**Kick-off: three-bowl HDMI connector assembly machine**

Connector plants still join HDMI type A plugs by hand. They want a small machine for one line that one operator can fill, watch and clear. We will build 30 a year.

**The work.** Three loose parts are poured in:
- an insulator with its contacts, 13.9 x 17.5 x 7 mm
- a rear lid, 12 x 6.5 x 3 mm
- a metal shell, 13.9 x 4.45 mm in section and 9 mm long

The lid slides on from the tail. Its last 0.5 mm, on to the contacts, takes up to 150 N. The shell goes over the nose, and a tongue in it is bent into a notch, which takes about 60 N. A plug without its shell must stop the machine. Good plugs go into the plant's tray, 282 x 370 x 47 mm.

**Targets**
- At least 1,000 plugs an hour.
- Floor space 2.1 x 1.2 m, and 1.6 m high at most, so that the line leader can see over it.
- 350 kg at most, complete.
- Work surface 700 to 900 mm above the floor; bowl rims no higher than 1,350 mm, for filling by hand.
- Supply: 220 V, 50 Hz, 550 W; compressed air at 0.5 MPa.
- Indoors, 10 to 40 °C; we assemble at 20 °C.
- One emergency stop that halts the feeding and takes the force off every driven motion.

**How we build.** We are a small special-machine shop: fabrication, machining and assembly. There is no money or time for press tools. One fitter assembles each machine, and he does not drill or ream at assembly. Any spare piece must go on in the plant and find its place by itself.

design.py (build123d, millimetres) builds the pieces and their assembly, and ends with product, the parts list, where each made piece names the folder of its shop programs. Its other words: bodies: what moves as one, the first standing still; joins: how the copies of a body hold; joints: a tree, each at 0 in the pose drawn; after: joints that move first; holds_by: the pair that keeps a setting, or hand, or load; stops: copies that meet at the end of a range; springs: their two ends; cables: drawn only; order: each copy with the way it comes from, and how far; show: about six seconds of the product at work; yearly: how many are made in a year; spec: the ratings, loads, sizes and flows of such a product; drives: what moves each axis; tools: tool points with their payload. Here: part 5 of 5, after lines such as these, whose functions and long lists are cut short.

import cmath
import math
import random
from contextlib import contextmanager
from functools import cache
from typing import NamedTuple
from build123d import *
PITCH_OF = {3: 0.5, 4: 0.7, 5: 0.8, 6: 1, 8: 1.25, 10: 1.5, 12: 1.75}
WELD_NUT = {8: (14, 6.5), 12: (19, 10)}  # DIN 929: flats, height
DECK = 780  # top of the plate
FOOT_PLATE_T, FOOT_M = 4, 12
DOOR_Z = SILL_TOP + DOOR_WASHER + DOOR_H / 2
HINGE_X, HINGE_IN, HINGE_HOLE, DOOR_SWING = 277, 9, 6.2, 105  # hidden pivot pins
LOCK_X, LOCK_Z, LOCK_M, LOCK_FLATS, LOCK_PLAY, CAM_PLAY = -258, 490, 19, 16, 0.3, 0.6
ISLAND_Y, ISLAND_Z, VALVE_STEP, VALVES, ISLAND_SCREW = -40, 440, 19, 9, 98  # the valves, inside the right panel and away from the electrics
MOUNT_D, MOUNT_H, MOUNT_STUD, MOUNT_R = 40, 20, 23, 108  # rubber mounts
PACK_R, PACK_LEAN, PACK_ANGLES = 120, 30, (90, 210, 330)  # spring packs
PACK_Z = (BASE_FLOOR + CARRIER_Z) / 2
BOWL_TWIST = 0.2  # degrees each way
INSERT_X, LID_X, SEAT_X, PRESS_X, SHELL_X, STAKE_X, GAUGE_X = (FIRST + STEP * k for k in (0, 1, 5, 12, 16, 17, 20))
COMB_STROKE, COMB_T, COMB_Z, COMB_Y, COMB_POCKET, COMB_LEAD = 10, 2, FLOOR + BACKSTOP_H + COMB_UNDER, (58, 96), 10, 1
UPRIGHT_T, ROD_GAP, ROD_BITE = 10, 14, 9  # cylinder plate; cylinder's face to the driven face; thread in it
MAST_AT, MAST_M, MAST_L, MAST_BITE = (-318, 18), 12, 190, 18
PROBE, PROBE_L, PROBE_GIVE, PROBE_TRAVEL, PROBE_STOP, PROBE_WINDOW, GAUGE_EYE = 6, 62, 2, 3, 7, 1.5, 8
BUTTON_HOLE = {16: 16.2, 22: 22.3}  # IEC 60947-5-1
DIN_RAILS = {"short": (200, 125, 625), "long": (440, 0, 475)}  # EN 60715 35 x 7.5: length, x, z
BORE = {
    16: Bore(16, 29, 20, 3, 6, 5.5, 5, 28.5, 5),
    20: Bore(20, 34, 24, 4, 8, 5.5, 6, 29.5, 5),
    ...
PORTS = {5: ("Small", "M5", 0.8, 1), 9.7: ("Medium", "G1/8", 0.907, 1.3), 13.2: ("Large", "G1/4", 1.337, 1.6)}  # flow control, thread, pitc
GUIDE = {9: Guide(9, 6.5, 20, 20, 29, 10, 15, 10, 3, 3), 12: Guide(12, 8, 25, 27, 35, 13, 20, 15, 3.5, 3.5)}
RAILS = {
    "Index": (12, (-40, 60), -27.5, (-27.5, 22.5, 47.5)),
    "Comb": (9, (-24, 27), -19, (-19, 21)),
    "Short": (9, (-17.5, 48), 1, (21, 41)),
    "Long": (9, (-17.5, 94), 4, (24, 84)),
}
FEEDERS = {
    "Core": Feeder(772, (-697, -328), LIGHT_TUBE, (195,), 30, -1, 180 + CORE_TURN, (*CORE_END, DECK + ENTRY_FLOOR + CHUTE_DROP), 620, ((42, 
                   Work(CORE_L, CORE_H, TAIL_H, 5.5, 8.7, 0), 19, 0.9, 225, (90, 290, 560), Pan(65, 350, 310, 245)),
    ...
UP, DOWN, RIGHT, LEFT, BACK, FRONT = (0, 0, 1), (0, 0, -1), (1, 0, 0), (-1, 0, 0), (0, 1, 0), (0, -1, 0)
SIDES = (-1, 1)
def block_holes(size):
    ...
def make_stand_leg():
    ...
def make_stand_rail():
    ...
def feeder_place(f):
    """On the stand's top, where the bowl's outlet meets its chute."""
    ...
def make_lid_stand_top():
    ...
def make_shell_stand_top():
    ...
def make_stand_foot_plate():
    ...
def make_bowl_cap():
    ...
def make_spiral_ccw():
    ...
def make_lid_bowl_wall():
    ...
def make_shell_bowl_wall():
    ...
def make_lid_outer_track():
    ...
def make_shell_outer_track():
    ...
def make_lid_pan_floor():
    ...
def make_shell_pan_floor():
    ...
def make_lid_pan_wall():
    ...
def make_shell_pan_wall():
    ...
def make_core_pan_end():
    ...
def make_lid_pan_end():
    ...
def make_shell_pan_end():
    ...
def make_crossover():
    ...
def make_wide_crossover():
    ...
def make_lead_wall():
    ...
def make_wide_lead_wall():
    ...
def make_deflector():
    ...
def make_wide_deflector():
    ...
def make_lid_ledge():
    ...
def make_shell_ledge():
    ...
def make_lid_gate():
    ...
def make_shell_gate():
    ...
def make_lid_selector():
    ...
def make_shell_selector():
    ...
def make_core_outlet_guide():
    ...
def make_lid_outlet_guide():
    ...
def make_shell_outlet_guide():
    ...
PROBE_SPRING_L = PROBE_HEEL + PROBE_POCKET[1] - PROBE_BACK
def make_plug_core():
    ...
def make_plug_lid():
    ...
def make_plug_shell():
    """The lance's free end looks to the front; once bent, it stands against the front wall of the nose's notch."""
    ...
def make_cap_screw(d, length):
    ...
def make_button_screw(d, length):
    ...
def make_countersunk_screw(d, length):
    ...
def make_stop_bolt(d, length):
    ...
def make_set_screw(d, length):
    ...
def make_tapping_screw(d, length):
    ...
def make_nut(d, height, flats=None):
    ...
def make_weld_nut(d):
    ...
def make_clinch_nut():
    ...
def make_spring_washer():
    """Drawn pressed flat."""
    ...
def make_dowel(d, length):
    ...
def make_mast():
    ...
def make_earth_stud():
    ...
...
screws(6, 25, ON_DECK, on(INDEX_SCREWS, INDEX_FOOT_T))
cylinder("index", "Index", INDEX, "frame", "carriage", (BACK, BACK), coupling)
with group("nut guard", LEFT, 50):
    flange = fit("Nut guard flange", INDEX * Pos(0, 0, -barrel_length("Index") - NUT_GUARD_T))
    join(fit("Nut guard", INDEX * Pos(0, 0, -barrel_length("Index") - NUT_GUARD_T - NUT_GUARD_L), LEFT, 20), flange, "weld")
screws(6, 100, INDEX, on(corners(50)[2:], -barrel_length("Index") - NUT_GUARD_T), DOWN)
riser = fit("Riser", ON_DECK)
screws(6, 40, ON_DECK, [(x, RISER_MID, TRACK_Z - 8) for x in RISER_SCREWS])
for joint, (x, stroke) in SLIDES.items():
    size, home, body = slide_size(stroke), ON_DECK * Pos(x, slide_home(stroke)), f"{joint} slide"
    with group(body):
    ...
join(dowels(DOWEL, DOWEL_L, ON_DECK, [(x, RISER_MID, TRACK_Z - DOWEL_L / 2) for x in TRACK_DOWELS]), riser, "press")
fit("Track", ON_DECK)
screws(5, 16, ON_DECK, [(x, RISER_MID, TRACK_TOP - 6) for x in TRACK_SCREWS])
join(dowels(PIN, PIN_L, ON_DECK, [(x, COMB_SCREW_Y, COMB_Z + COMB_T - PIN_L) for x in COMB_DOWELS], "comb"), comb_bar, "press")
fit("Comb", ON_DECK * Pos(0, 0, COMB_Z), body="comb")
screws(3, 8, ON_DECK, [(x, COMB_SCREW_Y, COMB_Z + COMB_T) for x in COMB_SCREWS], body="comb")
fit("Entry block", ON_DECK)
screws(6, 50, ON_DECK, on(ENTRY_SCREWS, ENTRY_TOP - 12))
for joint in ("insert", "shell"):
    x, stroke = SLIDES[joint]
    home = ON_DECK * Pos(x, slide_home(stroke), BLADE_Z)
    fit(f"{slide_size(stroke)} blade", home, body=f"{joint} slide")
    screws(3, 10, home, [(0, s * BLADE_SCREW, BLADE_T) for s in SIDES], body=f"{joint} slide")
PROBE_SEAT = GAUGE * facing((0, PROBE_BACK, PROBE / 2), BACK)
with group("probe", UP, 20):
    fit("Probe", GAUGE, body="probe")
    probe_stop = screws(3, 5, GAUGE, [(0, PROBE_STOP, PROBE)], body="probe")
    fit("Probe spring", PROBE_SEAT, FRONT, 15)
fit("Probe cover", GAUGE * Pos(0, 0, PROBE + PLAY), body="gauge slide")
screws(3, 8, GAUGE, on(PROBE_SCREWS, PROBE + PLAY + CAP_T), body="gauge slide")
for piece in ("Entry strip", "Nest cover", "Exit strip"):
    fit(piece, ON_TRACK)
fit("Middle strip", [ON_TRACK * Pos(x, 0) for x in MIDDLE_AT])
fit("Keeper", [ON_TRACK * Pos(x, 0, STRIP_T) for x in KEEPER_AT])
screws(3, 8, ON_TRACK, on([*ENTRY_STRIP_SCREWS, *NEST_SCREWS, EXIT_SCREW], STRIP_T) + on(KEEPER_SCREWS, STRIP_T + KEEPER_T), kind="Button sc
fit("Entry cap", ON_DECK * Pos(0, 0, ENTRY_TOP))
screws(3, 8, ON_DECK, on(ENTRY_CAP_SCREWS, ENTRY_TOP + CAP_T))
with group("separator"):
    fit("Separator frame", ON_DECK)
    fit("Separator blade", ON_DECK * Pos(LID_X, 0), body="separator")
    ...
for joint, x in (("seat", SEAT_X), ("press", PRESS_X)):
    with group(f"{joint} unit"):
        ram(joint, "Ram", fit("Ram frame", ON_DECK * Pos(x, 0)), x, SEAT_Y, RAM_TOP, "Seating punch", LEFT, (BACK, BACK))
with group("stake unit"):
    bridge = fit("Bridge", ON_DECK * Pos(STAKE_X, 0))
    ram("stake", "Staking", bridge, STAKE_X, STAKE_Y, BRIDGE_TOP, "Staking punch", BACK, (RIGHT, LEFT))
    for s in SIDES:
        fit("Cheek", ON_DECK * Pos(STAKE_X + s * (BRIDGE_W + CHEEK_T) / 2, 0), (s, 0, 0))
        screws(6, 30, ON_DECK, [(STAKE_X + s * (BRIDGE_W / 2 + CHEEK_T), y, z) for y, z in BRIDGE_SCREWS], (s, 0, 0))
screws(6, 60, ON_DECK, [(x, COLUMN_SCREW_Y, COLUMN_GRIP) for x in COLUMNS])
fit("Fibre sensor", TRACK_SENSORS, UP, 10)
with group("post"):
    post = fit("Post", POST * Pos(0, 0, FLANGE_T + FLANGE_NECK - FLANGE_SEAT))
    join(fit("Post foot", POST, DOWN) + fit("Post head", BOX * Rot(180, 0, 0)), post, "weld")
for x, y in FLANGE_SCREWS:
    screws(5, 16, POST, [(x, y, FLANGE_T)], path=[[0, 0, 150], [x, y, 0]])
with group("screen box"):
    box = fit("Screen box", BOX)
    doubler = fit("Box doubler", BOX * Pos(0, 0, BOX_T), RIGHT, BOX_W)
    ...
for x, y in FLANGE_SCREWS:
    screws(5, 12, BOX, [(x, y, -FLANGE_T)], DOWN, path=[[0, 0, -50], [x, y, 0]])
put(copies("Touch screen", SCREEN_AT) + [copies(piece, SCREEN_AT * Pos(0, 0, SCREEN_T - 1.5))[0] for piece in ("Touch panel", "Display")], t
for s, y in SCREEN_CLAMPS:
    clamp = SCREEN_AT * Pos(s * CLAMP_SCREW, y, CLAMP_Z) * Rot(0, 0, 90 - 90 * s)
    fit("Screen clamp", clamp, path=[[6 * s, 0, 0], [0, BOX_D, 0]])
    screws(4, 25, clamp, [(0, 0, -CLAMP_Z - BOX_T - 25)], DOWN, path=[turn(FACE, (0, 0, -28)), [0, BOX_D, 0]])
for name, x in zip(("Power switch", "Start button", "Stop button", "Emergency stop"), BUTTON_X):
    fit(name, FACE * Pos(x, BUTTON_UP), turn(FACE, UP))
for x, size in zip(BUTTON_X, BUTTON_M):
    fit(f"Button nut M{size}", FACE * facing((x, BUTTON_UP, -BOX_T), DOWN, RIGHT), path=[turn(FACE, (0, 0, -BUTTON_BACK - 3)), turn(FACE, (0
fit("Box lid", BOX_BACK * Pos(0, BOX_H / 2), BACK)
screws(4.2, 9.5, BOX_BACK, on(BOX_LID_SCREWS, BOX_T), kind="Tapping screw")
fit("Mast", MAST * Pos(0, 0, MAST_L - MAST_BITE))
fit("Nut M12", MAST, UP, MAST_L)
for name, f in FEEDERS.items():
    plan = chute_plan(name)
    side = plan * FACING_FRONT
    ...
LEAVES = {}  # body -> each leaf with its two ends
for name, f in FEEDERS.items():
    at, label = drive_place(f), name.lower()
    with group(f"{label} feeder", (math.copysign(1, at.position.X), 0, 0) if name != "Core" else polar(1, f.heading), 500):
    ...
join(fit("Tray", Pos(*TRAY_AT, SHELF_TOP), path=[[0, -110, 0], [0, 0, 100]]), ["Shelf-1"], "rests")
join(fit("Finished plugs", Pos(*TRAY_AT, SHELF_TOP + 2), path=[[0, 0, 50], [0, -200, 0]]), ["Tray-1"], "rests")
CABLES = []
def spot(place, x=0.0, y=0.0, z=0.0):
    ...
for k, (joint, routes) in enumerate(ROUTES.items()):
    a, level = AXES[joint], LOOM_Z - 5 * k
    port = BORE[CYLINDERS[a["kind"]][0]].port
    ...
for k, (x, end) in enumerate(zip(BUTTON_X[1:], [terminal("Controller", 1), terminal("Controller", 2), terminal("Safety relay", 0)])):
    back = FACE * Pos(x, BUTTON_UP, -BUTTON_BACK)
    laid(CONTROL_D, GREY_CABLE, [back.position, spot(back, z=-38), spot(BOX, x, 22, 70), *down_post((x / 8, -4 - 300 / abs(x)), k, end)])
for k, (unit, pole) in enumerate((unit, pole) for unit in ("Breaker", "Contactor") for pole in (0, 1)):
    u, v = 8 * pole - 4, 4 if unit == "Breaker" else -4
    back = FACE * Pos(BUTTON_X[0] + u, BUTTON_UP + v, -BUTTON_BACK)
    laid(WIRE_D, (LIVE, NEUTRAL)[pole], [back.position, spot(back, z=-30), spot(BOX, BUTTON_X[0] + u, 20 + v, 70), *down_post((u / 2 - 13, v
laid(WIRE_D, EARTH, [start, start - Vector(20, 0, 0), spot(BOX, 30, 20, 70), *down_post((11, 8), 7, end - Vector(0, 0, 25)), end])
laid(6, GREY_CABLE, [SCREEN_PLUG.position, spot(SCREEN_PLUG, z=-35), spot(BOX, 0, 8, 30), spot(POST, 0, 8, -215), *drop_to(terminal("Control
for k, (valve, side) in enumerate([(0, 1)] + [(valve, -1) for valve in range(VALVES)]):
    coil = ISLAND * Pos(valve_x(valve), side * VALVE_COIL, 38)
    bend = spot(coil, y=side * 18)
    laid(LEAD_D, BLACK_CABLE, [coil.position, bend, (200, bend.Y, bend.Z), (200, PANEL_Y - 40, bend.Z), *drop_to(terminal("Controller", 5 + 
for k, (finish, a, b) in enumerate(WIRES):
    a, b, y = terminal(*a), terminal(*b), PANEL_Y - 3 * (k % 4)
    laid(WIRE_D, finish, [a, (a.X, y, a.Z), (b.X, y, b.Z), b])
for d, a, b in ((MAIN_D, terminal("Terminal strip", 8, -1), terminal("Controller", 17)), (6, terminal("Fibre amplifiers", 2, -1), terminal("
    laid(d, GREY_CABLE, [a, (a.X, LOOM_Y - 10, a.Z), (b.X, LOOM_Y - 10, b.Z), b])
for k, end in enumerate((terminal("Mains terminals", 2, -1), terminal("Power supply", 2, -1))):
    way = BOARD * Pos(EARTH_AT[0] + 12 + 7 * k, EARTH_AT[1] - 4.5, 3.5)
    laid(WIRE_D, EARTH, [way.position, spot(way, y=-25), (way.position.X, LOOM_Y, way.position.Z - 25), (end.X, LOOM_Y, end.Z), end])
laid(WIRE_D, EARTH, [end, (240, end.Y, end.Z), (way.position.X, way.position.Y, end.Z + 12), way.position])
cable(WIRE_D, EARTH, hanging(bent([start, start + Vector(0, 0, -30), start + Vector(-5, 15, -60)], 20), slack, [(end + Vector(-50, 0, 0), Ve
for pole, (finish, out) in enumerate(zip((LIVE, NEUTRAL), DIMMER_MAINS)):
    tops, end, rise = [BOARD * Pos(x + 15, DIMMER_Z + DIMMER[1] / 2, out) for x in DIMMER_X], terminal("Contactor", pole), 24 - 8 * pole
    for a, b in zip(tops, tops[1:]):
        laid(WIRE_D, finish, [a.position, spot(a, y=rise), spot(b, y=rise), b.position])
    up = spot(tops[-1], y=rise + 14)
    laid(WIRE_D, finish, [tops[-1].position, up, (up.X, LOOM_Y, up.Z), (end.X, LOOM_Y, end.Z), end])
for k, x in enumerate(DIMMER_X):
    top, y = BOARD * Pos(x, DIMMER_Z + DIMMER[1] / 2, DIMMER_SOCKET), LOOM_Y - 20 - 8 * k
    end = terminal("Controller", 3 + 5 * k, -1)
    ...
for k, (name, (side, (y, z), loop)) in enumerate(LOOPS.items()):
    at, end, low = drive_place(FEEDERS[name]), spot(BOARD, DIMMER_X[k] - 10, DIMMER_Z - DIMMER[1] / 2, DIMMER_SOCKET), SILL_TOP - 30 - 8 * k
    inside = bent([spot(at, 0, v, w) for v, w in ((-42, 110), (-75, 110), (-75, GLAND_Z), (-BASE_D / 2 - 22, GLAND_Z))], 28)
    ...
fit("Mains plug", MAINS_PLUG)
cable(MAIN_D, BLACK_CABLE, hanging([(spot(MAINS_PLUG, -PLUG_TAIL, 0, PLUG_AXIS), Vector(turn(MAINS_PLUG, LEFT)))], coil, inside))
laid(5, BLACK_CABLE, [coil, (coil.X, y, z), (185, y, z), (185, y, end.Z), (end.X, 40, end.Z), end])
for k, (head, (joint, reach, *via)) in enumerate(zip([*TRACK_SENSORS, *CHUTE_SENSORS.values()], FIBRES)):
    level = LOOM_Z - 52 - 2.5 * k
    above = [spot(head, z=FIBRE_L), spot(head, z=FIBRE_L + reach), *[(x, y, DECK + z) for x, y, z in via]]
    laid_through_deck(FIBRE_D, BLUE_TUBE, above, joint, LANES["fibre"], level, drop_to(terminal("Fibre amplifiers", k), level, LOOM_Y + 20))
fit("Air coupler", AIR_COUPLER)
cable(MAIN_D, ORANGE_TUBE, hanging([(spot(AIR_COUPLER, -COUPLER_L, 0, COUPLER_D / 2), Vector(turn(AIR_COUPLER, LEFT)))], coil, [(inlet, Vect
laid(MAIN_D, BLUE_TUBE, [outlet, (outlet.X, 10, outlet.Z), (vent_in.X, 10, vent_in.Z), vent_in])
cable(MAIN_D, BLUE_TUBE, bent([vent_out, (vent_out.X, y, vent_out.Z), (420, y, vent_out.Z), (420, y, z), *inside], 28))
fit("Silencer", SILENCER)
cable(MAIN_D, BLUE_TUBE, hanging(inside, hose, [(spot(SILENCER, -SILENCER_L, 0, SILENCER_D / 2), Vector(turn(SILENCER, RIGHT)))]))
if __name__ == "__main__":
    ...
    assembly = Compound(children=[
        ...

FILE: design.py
        *[place * make_core_outlet_guide() for place in PLACES["Core outlet guide"]],  # Core outlet guide
        *[place * make_core_pan_end() for place in PLACES["Core pan end"]],  # Core pan end
        *[place * make_wide_lead_wall() for place in PLACES["Wide lead wall"]],  # Wide lead wall
        *[place * make_wide_crossover() for place in PLACES["Wide crossover"]],  # Wide crossover
        *[place * make_wide_deflector() for place in PLACES["Wide deflector"]],  # Wide deflector
        *[place * make_bowl_cap() for place in PLACES["Bowl cap"]],  # Bowl cap
        *[place * make_stand_leg() for place in PLACES["Stand leg"]],  # Stand leg
        *[place * make_stand_rail() for place in PLACES["Stand rail"]],  # Stand rail
        *[place * make_lid_stand_top() for place in PLACES["Lid stand top"]],  # Lid stand top
        *[place * make_stand_foot_plate() for place in PLACES["Stand foot plate"]],  # Stand foot plate
        *[place * make_lid_bowl_wall() for place in PLACES["Lid bowl wall"]],  # Lid bowl wall
        *[place * make_spiral_ccw() for place in PLACES["Spiral CCW"]],  # Spiral CCW
        *[place * make_lid_pan_wall() for place in PLACES["Lid pan wall"]],  # Lid pan wall
        *[place * make_lid_pan_floor() for place in PLACES["Lid pan floor"]],  # Lid pan floor
        *[place * make_lid_outer_track() for place in PLACES["Lid outer track"]],  # Lid outer track
        *[place * make_lid_ledge() for place in PLACES["Lid ledge"]],  # Lid ledge
        *[place * make_lid_selector() for place in PLACES["Lid selector"]],  # Lid selector
        *[place * make_lid_gate() for place in PLACES["Lid gate"]],  # Lid gate
        *[place * make_lid_outlet_guide() for place in PLACES["Lid outlet guide"]],  # Lid outlet guide
        *[place * make_lid_pan_end() for place in PLACES["Lid pan end"]],  # Lid pan end
        *[place * make_lead_wall() for place in PLACES["Lead wall"]],  # Lead wall
        *[place * make_crossover() for place in PLACES["Crossover"]],  # Crossover
        *[place * make_deflector() for place in PLACES["Deflector"]],  # Deflector
        *[place * make_shell_stand_top() for place in PLACES["Shell stand top"]],  # Shell stand top
        *[place * make_shell_bowl_wall() for place in PLACES["Shell bowl wall"]],  # Shell bowl wall
        *[place * make_shell_pan_wall() for place in PLACES["Shell pan wall"]],  # Shell pan wall
        *[place * make_shell_pan_floor() for place in PLACES["Shell pan floor"]],  # Shell pan floor
        *[place * make_shell_outer_track() for place in PLACES["Shell outer track"]],  # Shell outer track
        *[place * make_shell_ledge() for place in PLACES["Shell ledge"]],  # Shell ledge
        *[place * make_shell_selector() for place in PLACES["Shell selector"]],  # Shell selector
        *[place * make_shell_gate() for place in PLACES["Shell gate"]],  # Shell gate
        *[place * make_shell_outlet_guide() for place in PLACES["Shell outlet guide"]],  # Shell outlet guide
        *[place * make_shell_pan_end() for place in PLACES["Shell pan end"]],  # Shell pan end
        *[place * make_weld_nut(12) for place in PLACES["Weld nut M12"]],  # Weld nut M12
        *[place * make_weld_nut(8) for place in PLACES["Weld nut M8"]],  # Weld nut M8
        *[place * make_earth_stud() for place in PLACES["Earth stud"]],  # Earth stud
        *[place * make_levelling_foot() for place in PLACES["Levelling foot"]],  # Levelling foot
        *[place * make_nut(12, NUT_H) for place in PLACES["Nut M12"]],  # Nut M12
        *[place * make_clinch_nut() for place in PLACES["Clinch nut"]],  # Clinch nut
        *[place * make_valve_island() for place in PLACES["Valve island"]],  # Valve island
        *[place * make_din_rail(DIN_RAILS["short"][0]) for place in PLACES["Short DIN rail"]],  # Short DIN rail
        *[place * make_din_rail(DIN_RAILS["long"][0]) for place in PLACES["Long DIN rail"]],  # Long DIN rail
        *[place * make_din_unit("Mains terminals") for place in PLACES["Mains terminals"]],  # Mains terminals
        *[place * make_din_unit("Breaker") for place in PLACES["Breaker"]],  # Breaker
        *[place * make_din_unit("Contactor") for place in PLACES["Contactor"]],  # Contactor
        *[place * make_din_unit("Power supply") for place in PLACES["Power supply"]],  # Power supply
        *[place * make_din_unit("Safety relay") for place in PLACES["Safety relay"]],  # Safety relay
        *[place * make_din_unit("Controller") for place in PLACES["Controller"]],  # Controller
        *[place * make_din_unit("Fibre amplifiers") for place in PLACES["Fibre amplifiers"]],  # Fibre amplifiers
        *[place * make_din_unit("Terminal strip") for place in PLACES["Terminal strip"]],  # Terminal strip
        *[place * make_feeder_controller() for place in PLACES["Feeder controller"]],  # Feeder controller
        *[place * make_earth_bar() for place in PLACES["Earth bar"]],  # Earth bar
        *[place * make_gland(12) for place in PLACES["Gland M12"]],  # Gland M12
        *[place * make_nut(12, 6) for place in PLACES["Gland nut M12"]],  # Gland nut M12
        *[place * make_gland(16) for place in PLACES["Gland M16"]],  # Gland M16
        *[place * make_nut(16, 8) for place in PLACES["Gland nut M16"]],  # Gland nut M16
        *[place * make_ring_terminal() for place in PLACES["Ring terminal"]],  # Ring terminal
        *[place * make_toothed_washer() for place in PLACES["Toothed washer"]],  # Toothed washer
        *[place * make_nut(6, 3) for place in PLACES["Thin nut M6"]],  # Thin nut M6
        *[place * make_air_unit() for place in PLACES["Air unit"]],  # Air unit
        *[place * make_dump_valve() for place in PLACES["Dump valve"]],  # Dump valve
        *[place * make_door_washer() for place in PLACES["Door washer"]],  # Door washer
        *[place * make_lock_body() for place in PLACES["Lock body"]],  # Lock body
        *[place * make_lock_handle() for place in PLACES["Lock handle"]],  # Lock handle
        *[place * make_nut(LOCK_M, 4) for place in PLACES["Lock nut"]],  # Lock nut
        *[place * make_lock_cam() for place in PLACES["Lock cam"]],  # Lock cam
        *[place * make_grommet(4, False) for place in PLACES["Grommet"]],  # Grommet
        *[place * make_grommet(4, True) for place in PLACES["Fibre grommet"]],  # Fibre grommet
        *[place * make_grommet(6, True) for place in PLACES["Large grommet"]],  # Large grommet
        *[place * make_ball_rail("Index") for place in PLACES["Index rail"]],  # Index rail
        *[place * make_ball_block(12) for place in PLACES["Index block"]],  # Index block
        *[place * make_spring_washer() for place in PLACES["Spring washer"]],  # Spring washer
        *[place * make_ball_rail("Comb") for place in PLACES["Comb rail"]],  # Comb rail
        *[place * make_ball_block(9) for place in PLACES["Comb block"]],  # Comb block
        *[place * make_barrel("Engage") for place in PLACES["Engage cylinder"]],  # Engage cylinder
        *[place * make_piston_rod("Engage") for place in PLACES["Engage rod"]],  # Engage rod
        *[place * make_nut(5, 2.5) for place in PLACES["Thin nut M5"]],  # Thin nut M5
        *[place * make_flow_control(5) for place in PLACES["Small flow control"]],  # Small flow control
        *[place * make_reed_switch() for place in PLACES["Reed switch"]],  # Reed switch
        *[place * make_barrel("Index") for place in PLACES["Index cylinder"]],  # Index cylinder
        *[place * make_piston_rod("Index") for place in PLACES["Index rod"]],  # Index rod
        *[place * make_floating_joint() for place in PLACES["Floating joint"]],  # Floating joint
        *[place * make_nut(10, 5) for place in PLACES["Thin nut M10"]],  # Thin nut M10
        *[place * make_flow_control(13.2) for place in PLACES["Large flow control"]],  # Large flow control
        *[place * make_ball_rail("Long") for place in PLACES["Long rail"]],  # Long rail
        *[place * make_ball_block(9) for place in PLACES["Long block"]],  # Long block
        *[place * make_barrel("Long slide") for place in PLACES["Long slide cylinder"]],  # Long slide cylinder
        *[place * make_piston_rod("Long slide") for place in PLACES["Long slide rod"]],  # Long slide rod
        *[place * make_ball_rail("Short") for place in PLACES["Short rail"]],  # Short rail
        *[place * make_ball_block(9) for place in PLACES["Short block"]],  # Short block
        *[place * make_barrel("Short slide") for place in PLACES["Short slide cylinder"]],  # Short slide cylinder
        *[place * make_piston_rod("Short slide") for place in PLACES["Short slide rod"]],  # Short slide rod
        *[place * make_barrel("Separator") for place in PLACES["Separator cylinder"]],  # Separator cylinder
        *[place * make_piston_rod("Separator") for place in PLACES["Separator rod"]],  # Separator rod
        *[place * make_barrel("Ram") for place in PLACES["Ram cylinder"]],  # Ram cylinder
        *[place * make_piston_rod("Ram") for place in PLACES["Ram rod"]],  # Ram rod
        *[place * make_barrel("Staking") for place in PLACES["Staking cylinder"]],  # Staking cylinder
        *[place * make_piston_rod("Staking") for place in PLACES["Staking rod"]],  # Staking rod
        *[place * make_flow_control(9.7) for place in PLACES["Medium flow control"]],  # Medium flow control
        *[place * make_fibre_sensor() for place in PLACES["Fibre sensor"]],  # Fibre sensor
        *[place * make_touch_screen() for place in PLACES["Touch screen"]],  # Touch screen
        *[place * make_touch_panel() for place in PLACES["Touch panel"]],  # Touch panel
        *[place * make_screen_clamp() for place in PLACES["Screen clamp"]],  # Screen clamp
        *[place * make_display() for place in PLACES["Display"]],  # Display
        *[place * make_power_switch() for place in PLACES["Power switch"]],  # Power switch
        *[place * make_push_button() for place in PLACES["Start button"]],  # Start button

        *[place * make_push_button() for place in PLACES["Stop button"]],  # Stop button
        *[place * make_emergency_stop() for place in PLACES["Emergency stop"]],  # Emergency stop
        *[place * make_nut(22, 4) for place in PLACES["Button nut M22"]],  # Button nut M22
        *[place * make_nut(16, 4, 19) for place in PLACES["Button nut M16"]],  # Button nut M16
        *[place * make_mast() for place in PLACES["Mast"]],  # Mast
        *[place * make_rubber_mount() for place in PLACES["Rubber mount"]],  # Rubber mount
        *[place * make_magnet() for place in PLACES["Magnet"]],  # Magnet
        *[place * make_armature() for place in PLACES["Armature"]],  # Armature
        *[place * make_tray() for place in PLACES["Tray"]],  # Tray
        *[place * make_finished_plugs() for place in PLACES["Finished plugs"]],  # Finished plugs
        *[place * make_plug_core() for place in PLACES["Plug core"]],  # Plug core
        *[place * make_plug_lid() for place in PLACES["Plug lid"]],  # Plug lid
        *[place * make_plug_shell() for place in PLACES["Plug shell"]],  # Plug shell
        *[place * make_mains_plug() for place in PLACES["Mains plug"]],  # Mains plug
        *[place * make_air_coupler() for place in PLACES["Air coupler"]],  # Air coupler
        *[place * make_silencer() for place in PLACES["Silencer"]],  # Silencer
        *[place * make_button_screw(4, 6) for place in PLACES["Button screw M4x6"]],  # Button screw M4x6
        *[place * make_cap_screw(4, 12) for place in PLACES["Cap screw M4x12"]],  # Cap screw M4x12
        *[place * make_tapping_screw(4.2, 9.5) for place in PLACES["Tapping screw 4.2x9.5"]],  # Tapping screw 4.2x9.5
        *[place * make_dowel(6, 40) for place in PLACES["Dowel 6x40"]],  # Dowel 6x40
        *[place * make_set_screw(3, 4) for place in PLACES["Set screw M3x4"]],  # Set screw M3x4
        *[place * make_countersunk_screw(8, 25) for place in PLACES["Countersunk screw M8x25"]],  # Countersunk screw M8x25
        *[place * make_dowel(6, 20) for place in PLACES["Dowel 6x20"]],  # Dowel 6x20
        *[place * make_cap_screw(3, 10) for place in PLACES["Cap screw M3x10"]],  # Cap screw M3x10
        *[place * make_cap_screw(3, 8) for place in PLACES["Cap screw M3x8"]],  # Cap screw M3x8
        *[place * make_cap_screw(3, 5) for place in PLACES["Cap screw M3x5"]],  # Cap screw M3x5
        *[place * make_cap_screw(3, 6) for place in PLACES["Cap screw M3x6"]],  # Cap screw M3x6
        *[place * make_cap_screw(4, 35) for place in PLACES["Cap screw M4x35"]],  # Cap screw M4x35
        *[place * make_cap_screw(3, 45) for place in PLACES["Cap screw M3x45"]],  # Cap screw M3x45
        *[place * make_cap_screw(5, 35) for place in PLACES["Cap screw M5x35"]],  # Cap screw M5x35
        *[place * make_cap_screw(6, 25) for place in PLACES["Cap screw M6x25"]],  # Cap screw M6x25
        *[place * make_cap_screw(6, 90) for place in PLACES["Cap screw M6x90"]],  # Cap screw M6x90
        *[place * make_cap_screw(6, 40) for place in PLACES["Cap screw M6x40"]],  # Cap screw M6x40
        *[place * make_cap_screw(5, 16) for place in PLACES["Cap screw M5x16"]],  # Cap screw M5x16
        *[place * make_dowel(3, 8) for place in PLACES["Dowel 3x8"]],  # Dowel 3x8
        *[place * make_cap_screw(6, 100) for place in PLACES["Cap screw M6x100"]],  # Cap screw M6x100
        *[place * make_cap_screw(5, 12) for place in PLACES["Cap screw M5x12"]],  # Cap screw M5x12
        *[place * make_cap_screw(4, 25) for place in PLACES["Cap screw M4x25"]],  # Cap screw M4x25
        *[place * make_button_screw(3, 6) for place in PLACES["Button screw M3x6"]],  # Button screw M3x6
        *[place * make_button_screw(4, 8) for place in PLACES["Button screw M4x8"]],  # Button screw M4x8
        *[place * make_cap_screw(6, 50) for place in PLACES["Cap screw M6x50"]],  # Cap screw M6x50
        *[place * make_cap_screw(3, 25) for place in PLACES["Cap screw M3x25"]],  # Cap screw M3x25
        *[place * make_stop_bolt(6, 12) for place in PLACES["Stop bolt M6x12"]],  # Stop bolt M6x12
        *[place * make_cap_screw(4, 100) for place in PLACES["Cap screw M4x100"]],  # Cap screw M4x100
        *[place * make_cap_screw(4, 65) for place in PLACES["Cap screw M4x65"]],  # Cap screw M4x65
        *[place * make_button_screw(3, 8) for place in PLACES["Button screw M3x8"]],  # Button screw M3x8
        *[place * make_cap_screw(3, 55) for place in PLACES["Cap screw M3x55"]],  # Cap screw M3x55
        *[place * make_cap_screw(4, 50) for place in PLACES["Cap screw M4x50"]],  # Cap screw M4x50
        *[place * make_cap_screw(6, 30) for place in PLACES["Cap screw M6x30"]],  # Cap screw M6x30
        *[place * make_cap_screw(6, 60) for place in PLACES["Cap screw M6x60"]],  # Cap screw M6x60
        *[place * make_cap_screw(8, 20) for place in PLACES["Cap screw M8x20"]],  # Cap screw M8x20
        *[place * make_cap_screw(6, 10) for place in PLACES["Cap screw M6x10"]],  # Cap screw M6x10
        *[place * make_cap_screw(8, 25) for place in PLACES["Cap screw M8x25"]],  # Cap screw M8x25
        *[place * make_cap_screw(8, 35) for place in PLACES["Cap screw M8x35"]],  # Cap screw M8x35
        *[place * make_countersunk_screw(8, 30) for place in PLACES["Countersunk screw M8x30"]],  # Countersunk screw M8x30
        *[place * make_button_screw(4, 12) for place in PLACES["Button screw M4x12"]],  # Button screw M4x12
        *[place * make_cap_screw(8, 12) for place in PLACES["Cap screw M8x12"]],  # Cap screw M8x12
        *[place * make_cap_screw(12, 55) for place in PLACES["Cap screw M12x55"]],  # Cap screw M12x55
    ])

# ================================================================ product
S235, DC01, SS304, AL6061, O1 = "mild steel S235", "steel DC01", "stainless steel 304", "aluminium 6061-T6", "tool steel O1"
WHITE, BLUE, BLACKENED, STAINLESS = "#dfe3e8 paint", "#24418f paint", "blackened steel", "stainless steel"
BLACK_PLASTIC, GREY_PLASTIC, RED_PLASTIC = "#232326 plastic", "#c9cbc8 plastic", "#b3202a plastic"
AIR_MPA = 0.5


def made(names, material, finish, **more):
    return {name: {"folder": name.lower().replace(" ", "_"), "material": material, "finish": finish, **more} for name in names}


def bought(what, finish, material, grams, threads=(), **more):
    return {"bought": what, "finish": finish, "material": material, "grams": grams, **({"threads": list(threads)} if threads else {}), **more}


def thread(male, d, start, way, length, pitch=None):
    return {"male": male, "d": d, "pitch": pitch or PITCH_OF[d], "from": list(start), "to": [a + b * length for a, b in zip(start, way)]}


def cylinder_pieces(kind):
    bore, stroke, tail = CYLINDERS[kind]
    b = BORE[bore]
    what = f"double-acting compact air cylinder, bore {bore}, stroke {stroke}, magnetic piston" + (", tail rod with stroke nut" if tail else "")
    end = thread(False, b.thread, (0, 0, b.nose), DOWN, 2 * b.thread) if tail else thread(True, b.thread, (0, 0, b.nose), UP, ROD_GAP + ROD_BITE - b.nose)
    barrel = round(b.square**2 * barrel_length(kind) * 0.0019)
    return {f"{kind} cylinder": bought(what, "#c4c6c0 aluminium", "aluminium", barrel, [thread(False, b.port, p, LEFT, port_depth(b.port) + 1, PORTS[b.port][2]) for p in ports(kind)]),
            f"{kind} rod": bought(what, "chrome", "steel", round(barrel * (0.6 if tail else 0.3)), [end])}


def guide_pieces(kind):
    size, ends, *_ = RAILS[kind]
    g, what = GUIDE[size], f"miniature ball rail MGN{size}C, {ends[1] - ends[0]:g} long, with its block"
    return {f"{kind} rail": bought(what, "steel", "steel", round((ends[1] - ends[0]) * g.w * g.h * 0.0066)),
            f"{kind} block": bought(what, "steel", "steel", 16 if size == 9 else 34, [thread(False, 3, (u, v, g.top), DOWN, g.thread) for u, v in block_holes(size)])}


BUTTON_THREAD = {d: [thread(True, d, (0, 0, 0), DOWN, 14, 1)] for d in BUTTON_HOLE}
LOCK_NAME, SCREEN_NAME, MAGNET_NAME = "quarter-turn cabinet lock with flat handle and cam", "7 inch colour touch screen 800 x 600, 24 V 6 W, RS-422, cut-out 192 x 138", "feeder electromagnet 220 V 150 VA, half-wave, with armature"
PIECES = {
    **made(["Cabinet leg", "Side rail", "Side sill", "Front rail", "Front sill", "Rear rail", "Rear sill", "Long foot rail", "Short foot rail", "Cabinet foot plate",
            "Plate lug", "Hinge bush", "Door stop", "Door stay", "Door check", "Shelf arm", "Shelf brace", "Shelf", "Stand leg", "Stand rail", "Stand foot plate",
            "Light stand leg", "Light stand rail", "Light stand foot plate", "Core stand top", "Lid stand top", "Shell stand top"], S235, WHITE),
    **made(["Left panel", "Right panel", "Back panel", "Floor panel", "Door", "Screen box", "Box side", "Box lid", "Box doubler"], DC01, WHITE),
    **made(["Mounting plate"], "galvanised steel DX51D", "zinc steel"),
    **made(["Top plate"], S235, "chrome"),
    **made(["Feeder base"], "cast iron", "#1e1e20 paint"),
    **made(["Spring seat", "Leaf spacer", "Leaf clamp", "Magnet shim", "Index bracket"], S235, BLACKENED),
    **made(["Riser", "Entry strip", "Middle strip", "Nest cover", "Exit strip", "Entry cap", "Separator cap", "Separator frame", "Probe cover"], S235, "nickel"),
    **made(["Leaf spring"], "spring steel", BLACKENED),
    **made(["Probe spring"], "spring steel", "steel"),
    **made(["Keeper"], "stainless spring steel 301", "stainless steel", flexible=True),
    **made(["Carrier", "Carriage", "Drive block", "Engage bracket", "Comb bar", "Long slide base", "Short slide base", "Slider", "Probe slider", "Ram frame", "Cheek",
            "Bridge", "Bowl cap"], AL6061, "aluminium"),
    **made(["Drive cover"], SS304, "chrome"),
    **made(["Bowl cone", "Bowl hub", "Spiral CCW", "Spiral CW", "Crossover", "Wide crossover", "Deflector", "Wide deflector", "Wiper", "Bowl plate", "Core outer track",
            "Lid outer track", "Shell outer track", "Core selector", "Lid selector", "Shell selector", "Core outlet guide", "Lid outlet guide", "Shell outlet guide",
            "Core ledge", "Lid ledge", "Shell ledge", "Core gate", "Lid gate", "Shell gate"], SS304, "#5a5955 steel"),
    **made(["Post", "Post foot", "Core chute rail", "Core chute floor", "Core chute guard", "Lid chute rail", "Lid chute floor", "Lid chute guard",
            "Shell chute rail", "Shell chute floor", "Shell chute guard", "Core chute stay", "Lid chute stay", "Core chute foot", "Lid chute foot", "Shell chute tab",
            "Core guard rail", "Lid guard rail", "Shell guard rail", "Guard lug", "Nut guard", "Nut guard flange"], SS304, STAINLESS),
    "Post head": {"folder": "post_foot", "material": SS304, "finish": STAINLESS},
    **made(["Core bowl wall", "Lid bowl wall", "Shell bowl wall", "Core pan wall", "Lid pan wall", "Shell pan wall"], SS304, BLUE, inside="#5a5955 steel"),
    **made(["Lead wall", "Wide lead wall", "Core pan floor", "Lid pan floor", "Shell pan floor", "Core pan end", "Lid pan end", "Shell pan end"], SS304, BLUE),
    **made(["Track"], "alloy steel 42CrMo4", "steel"),
    **made(["Comb"], "wear steel 450 HB", "steel"),
    **made(["Long blade", "Short blade", "Probe", "Seating punch", "Staking punch", "Separator blade"], O1, "steel"),
    **made(["Guide bush", "Entry block"], "phosphor bronze", "bronze"),
    **{name: {"bought": what} for name, what in STANDARD.items()},
    **{name: entry for kind in CYLINDERS for name, entry in cylinder_pieces(kind).items()},
    **{name: entry for kind in RAILS for name, entry in guide_pieces(kind).items()},
    "Nut M12": {"bought": "ISO4032 M12"},
    **{f"Weld nut M{d}": bought(f"hexagon weld nut DIN 929 M{d}", WHITE, "steel", round(flats**2 * h * 0.0045), [thread(False, d, (0, 0, 0), UP, h)]) for d, (flats, h) in WELD_NUT.items()},
    "Clinch nut": {"bought": "CLINCH M4"},
    "Spring washer": bought("spring washer DIN 7980 for an M3 cap screw", "zinc steel", "steel", 0.1),
    **{f"Thin nut M{d}": {"bought": f"ISO4035 M{d}"} for d in (5, 6, 10)},
    **{f"Gland M{d}": {"bought": f"GLAND M{d}", "finish": BLACK_PLASTIC} for d in (12, 16)},
    **{f"Gland nut M{d}": {"bought": f"ISO4035 M{d}x1.5"} for d in (12, 16)},
    "Mast": {"bought": f"ROD M{MAST_M}x{MAST_L}"},
    "Earth stud": bought("weld stud M6 x 12 for an earth wire", "zinc steel", "steel", 3, [thread(True, 6, (0, 0, 1), UP, 11)]),
    "Toothed washer": bought("toothed lock washer DIN 6798 A 6.4", "zinc steel", "steel", 0.4),
    "Ring terminal": bought("crimp ring terminal M6, 2.5 mm2", "brass", "copper", 1),
    "Door washer": {"bought": "NYLON M6"},
    **{name: bought(f"split sealing grommet 22 x 15, IP54, for two {tube} mm tubes, two leads" + " and a fibre" * fibre, "black rubber", "rubber", 7)
       for name, tube, fibre in (("Grommet", 4, False), ("Fibre grommet", 4, True), ("Large grommet", 6, True))},
    "Levelling foot": bought("levelling foot M12 x 130, pad 66 with two lugs for M8 floor anchors, 500 kg, 2 kN pull", "zinc steel", "steel", 290, [thread(True, FOOT_M, (0, 0, 28), UP, FOOT_H - 28)]),
    "Rubber mount": bought("rubber-metal mount 40 x 20, 40 Shore A, M8 x 23 stud and M8 socket", "black rubber", "rubber", 75, [thread(True, 8, (0, 0, MOUNT_H), UP, MOUNT_STUD), thread(False, 8, (0, 0, 0), UP, 10)]),
    "Magnet": bought(MAGNET_NAME, "#3b3d40 paint", "steel", 3900),
    "Armature": bought(MAGNET_NAME, "#3b3d40 paint", "steel", 950),
    **{f"{size} flow control": bought(f"meter-out flow control elbow {port}, {4 if d == 5 else 6} mm tube", BLACK_PLASTIC, "brass", round(8 * k**3), [thread(True, d, (0, 0, 0), DOWN, port_depth(d), pitch)])
       for d, (size, port, pitch, k) in PORTS.items()},
    "Reed switch": bought("cylinder reed switch 24 V 50 mA with slot clamp", BLACK_PLASTIC, "PA6", 4),
    "Floating joint": bought("floating joint M10, two studs", "zinc steel", "steel", 120, [thread(True, 10, (0, 0, 0), DOWN, JOINT_STUD), thread(True, 10, (0, 0, 40), UP, JOINT_L + JOINT_STUD - 40)]),
    "Fibre sensor": bought("reflective fibre-optic sensor head M3", "nickel", "brass", 2, [thread(True, 3, (0, 0, 0), DOWN, 1.9)]),
    "Lock body": bought(LOCK_NAME, "chrome", "zinc", 70, [thread(True, LOCK_M, (0, 0, 0), DOWN, 14, 1)]),
    "Lock handle": bought(LOCK_NAME, "chrome", "zinc", 40, [thread(False, 4, (0, 0, -LOCK_DEPTH - 2.9), UP, 7.9)]),
    "Lock cam": bought("cam 26 for a quarter-turn lock", "zinc steel", "steel", 13),
    "Lock nut": bought("lock barrel nut M19 x 1", "zinc steel", "steel", 7, [thread(False, LOCK_M, (0, 0, 0), UP, 4, 1)]),
    "Tray": bought("parts tray 370 x 280 x 47", "#2f7fd0 plastic", "PP", 320),
    "Finished plugs": bought("heap of assembled HDMI type A plug cores", "#56575e steel", "PA6", 1500, prop=True),
    "Plug core": bought("HDMI type A insulator with its contacts", BLACK_PLASTIC, "PA6", 1.5, prop=True),
    "Plug lid": bought("rear lid of an HDMI type A insulator", BLACK_PLASTIC, "PA6", 0.2, prop=True),
    "Plug shell": bought("HDMI type A shell", "nickel", "steel", 1.1, prop=True),
    "Touch screen": bought(SCREEN_NAME, "#b4b9bb plastic", "ABS", 700),
    "Touch panel": bought(SCREEN_NAME, BLACK_PLASTIC, "glass", 18),
    "Screen clamp": bought("panel clamp M4 for a touch screen", "zinc steel", "steel", 10, [thread(False, 4, (0, 0, -5), UP, 10)]),
    "Display": bought(SCREEN_NAME, "#e6f4ef plastic", "glass", 35),
    "Power switch": bought("22 mm two-pole rotary mains switch 250 V 10 A, square front", RED_PLASTIC, "PA6", 45, BUTTON_THREAD[22]),
    "Start button": bought("16 mm push button 24 V 3 A, two make contacts", "#27332e plastic", "PA6", 15, BUTTON_THREAD[16]),
    "Stop button": bought("16 mm push button 24 V 3 A, one break contact", RED_PLASTIC, "PA6", 15, BUTTON_THREAD[16]),
    "Emergency stop": bought("22 mm latching emergency stop 24 V 3 A, two break contacts", RED_PLASTIC, "PA6", 55, BUTTON_THREAD[22]),
    **{f"Button nut M{d}": bought(f"panel nut M{d} x 1", "nickel", "brass", d // 3, [thread(False, d, (0, 0, 0), UP, 4, 1)]) for d in BUTTON_HOLE},
    "Air unit": bought("air filter, regulator with gauge and oiler G1/4, 0.4 to 0.7 MPa", "#2c2f33 paint", "aluminium", 620),
    "Dump valve": bought("3/2 soft-start and dump valve G1/4, 24 V 3 W, with pressure switch and silencer", "#2c2f33 paint", "aluminium", 290),
    "Valve island": bought("manifold with nine 5/2 solenoid valves 24 V 2.5 W, one of them double-solenoid, piped exhaust and push-in fittings", "aluminium", "aluminium", 1700,
                           [thread(False, 4, (s * ISLAND_SCREW, 0, 0), UP, 6) for s in SIDES]),
    "Silencer": bought("exhaust silencer with oil trap for 8 mm hose", BLACK_PLASTIC, "PA6", 25),
    "Short DIN rail": bought("top-hat rail EN 60715 35 x 7.5, 200 long", "zinc steel", "steel", 70),
    "Long DIN rail": bought("top-hat rail EN 60715 35 x 7.5, 440 long", "zinc steel", "steel", 155),
    "Mains plug": bought("three-pin mains plug GB 1002, 250 V 10 A", BLACK_PLASTIC, "PVC", 45),
    "Air coupler": bought("quick air coupler for 8 mm hose, 1 MPa", "nickel", "brass", 60),
    "Mains terminals": bought("three mains terminals L, N, PE 230 V 24 A with cable clamp", "#8d9195 plastic", "PA6", 60),
    "Breaker": bought("two-pole circuit breaker 230 V C6", GREY_PLASTIC, "PA6", 220),
    "Contactor": bought("contactor 230 V 9 A, coil 24 V", "#4b4f55 plastic", "PA6", 350),
    "Power supply": bought("power supply 230 V to 24 V 4 A, fused", "aluminium", "aluminium", 420),
    "Safety relay": bought("two-channel safety relay 24 V, three 6 A contacts and a signal contact, monitored reset", "#e3b81c plastic", "PA6", 180),
    "Controller": bought("programmable controller 24 V, 32 inputs, 16 transistor outputs 0.5 A", GREY_PLASTIC, "ABS", 750),
    "Fibre amplifiers": bought("bank of seven fibre amplifiers 24 V", BLACK_PLASTIC, "PC", 175),
    "Terminal strip": bought("three-level sensor terminal strip 24 V, 18 ways", "#8d9195 plastic", "PA6", 210),
    "Feeder controller": bought("vibratory feeder controller 220 V 3 A, variable frequency 40 to 120 Hz, soft start, 24 V enable input", "#9aa0a3 paint", "aluminium", 520),
    "Earth bar": bought("earth bar, seven ways", "brass", "brass", 31),
}

SPEED = {"index": 200, "engage": 150, "insert": 150, "separate": 200, "seat": 100, "press": 100, "shell": 150, "stake": 100, "gauge": 150}
BOWLS = {f"{name.lower()} bowl": f for name, f in FEEDERS.items()}


def thrust(kind):
    bore, _, tail = CYLINDERS[kind]
    return round(AIR_MPA * math.pi / 4 * (bore**2 - bool(tail) * BORE[bore].rod**2))


def bowl_joint(body, f):
    """The leaning leaves guide the bowl on a short helix."""
    lead = f.hand * 2 * math.pi * PACK_R * math.tan(math.radians(PACK_LEAN))
    return {"name": body, "type": "screw", "pitch": round(lead), "on": "frame", "moves": body, "at": (feeder_place(f) * Pos(0, 0, PACK_Z)).position, "axis": UP,
            "range": [-BOWL_TWIST, BOWL_TWIST], "flexes": LEAVES[body][0][0]}


def stroke(*joints, out=True):
    return {"move": {joint: AXES[joint]["stroke"] * out for joint in joints} | {body: BOWL_TWIST * (1 if out else -1) for body in BOWLS}, "seconds": 0.5}


STATIONS = ("insert", "separate", "seat", "press", "shell", "stake", "gauge")
CYCLE = [stroke("engage"), stroke(*STATIONS), stroke(*STATIONS, out=False), stroke("index"), stroke("engage", out=False), stroke("index", out=False)]

product = {
    "name": "Three-bowl HDMI connector assembly machine",
    "yearly": 30,
    "pieces": PIECES,
    "bodies": BODIES,
    "joins": JOINS,  # a dowel's "press" is m6 in H7, and it is drawn at its nominal size
    "joints": [
        *[{"name": joint, "type": "slide", "on": a["carrier"], "moves": a["body"], "at": a["place"].position, "axis": turn(a["place"], UP), "range": [0, a["stroke"]]}
          for joint, a in sorted(AXES.items(), key=lambda item: item[1]["place"].position.X)],
        {"name": "probe", "type": "slide", "on": "gauge slide", "moves": "probe", "at": PROBE_SEAT.position, "axis": FRONT, "range": [0, PROBE_TRAVEL], "holds_by": "load"},
        *[bowl_joint(body, f) for body, f in BOWLS.items()],
        {"name": "door", "type": "hinge", "on": "frame", "moves": "door", "at": (*HINGE, DOOR_Z), "axis": UP, "range": [0, DOOR_SWING], "after": {"lock": 90}, "holds_by": "hand"},
        {"name": "lock", "type": "hinge", "on": "door", "moves": "lock", "at": LOCK.position, "axis": FRONT, "range": [0, 90], "holds_by": ["Lock body-1", "Lock handle-1"]},
    ],
    "stops": [{"joint": joint, "at": at, "between": [a["rod"], a["barrel"]]} for joint, a in AXES.items() for at in (0, a["stroke"])]
    + [{"joint": "probe", "at": at, "between": [*probe_stop, "Probe cover-1"]} for at in (0, PROBE_TRAVEL)]
    + [{"joint": "door", "at": DOOR_SWING, "between": ["Door stay-1", "Door check-1"]}],
    "springs": [{"copy": leaf, "from": ["frame", low], "to": [body, high]} for body, leaves in LEAVES.items() for leaf, low, high in leaves]
    + [{"copy": "Probe spring-1", "from": ["gauge slide", PROBE_SEAT.position], "to": ["probe", spot(PROBE_SEAT, z=PROBE_SPRING_L)]}],
    "drives": [
        *[{"joint": joint, "by": [a["barrel"], a["rod"]], "rated": thrust(a["kind"]), "peak": round(thrust(a["kind"]) * 1.4), "speed": SPEED[joint], "brake": False} for joint, a in AXES.items()],
        *[{"joint": body, "by": [f"Magnet-{k + 1}", f"Armature-{k + 1}"], "rated": 15, "peak": 22, "speed": 69, "brake": False} for k, body in enumerate(BOWLS)],
    ],
    "tools": [{"on": "Comb-1", "at": (SEAT_X, COMB_Y[0], DECK + COMB_Z), "payload_kg": 0.05}],
    # 220 V 50 Hz, 2.5 A: plug, 3 x 1.5 mm2 cable, mains terminals, two-pole breaker C6, the two-pole power switch, then the 24 V supply and the contactor. PE goes to the
    #   earth bar, and from there to the studs of frame and screen box, the supply, the feeder controllers and, in their cables, the magnets and feeder bases; a slack wire earths the door.
    # 220 V switched, 3 x 0.7 A: contactor, L and N looped through three feeder controllers (3 A each, enabled by outputs Y12 to Y14), one 3 x 0.75 mm2 cable to each magnet.
    # 24 V, 4 A from the supply, 2 A used: controller, screen (one cable with RS-422, down the post), fibre amplifiers, terminal strip, safety relay.
    # 24 V switched by the safety relay, 1.3 A: contactor coil, dump valve, and the common of outputs Y0 to Y11 (octal), one lead to each of the ten valve coils (0.1 A).
    # Inputs, 29: 18 reed switches, two a cylinder, by the terminal strip and its multicore; seven fibres by their amplifiers; start, stop, the safety relay's signal contact,
    #   and the pressure switch, whose pair runs in the dump valve's lead. An empty nest makes the cycle wait; a plug that fails the gauge stops it, and is picked out.
    # The emergency stop's two contacts go to the safety relay, which drops feeders and valves and vents the air; the controller then clears its outputs and its run state.
    #   The start button's second contact resets the relay, and the air rises slowly; the index valve keeps its side. A cycle needs full pressure and a new press of start.
    # Air, 0.5 MPa: coupler, 8 mm hose, filter, regulator and oiler, soft-start valve, manifold, then two tubes and two flow controls for each cylinder. The exhaust is piped out of the cabinet.
    # This is the open version, without a guard over the track: the rams and slides can pinch, and the emergency stop vents them.
    "cables": CABLES,
    "order": STEPS[0],
    "show": CYCLE * 2,
    "spec": {"grams": 295000, "volts": 220, "watts": 550},
}
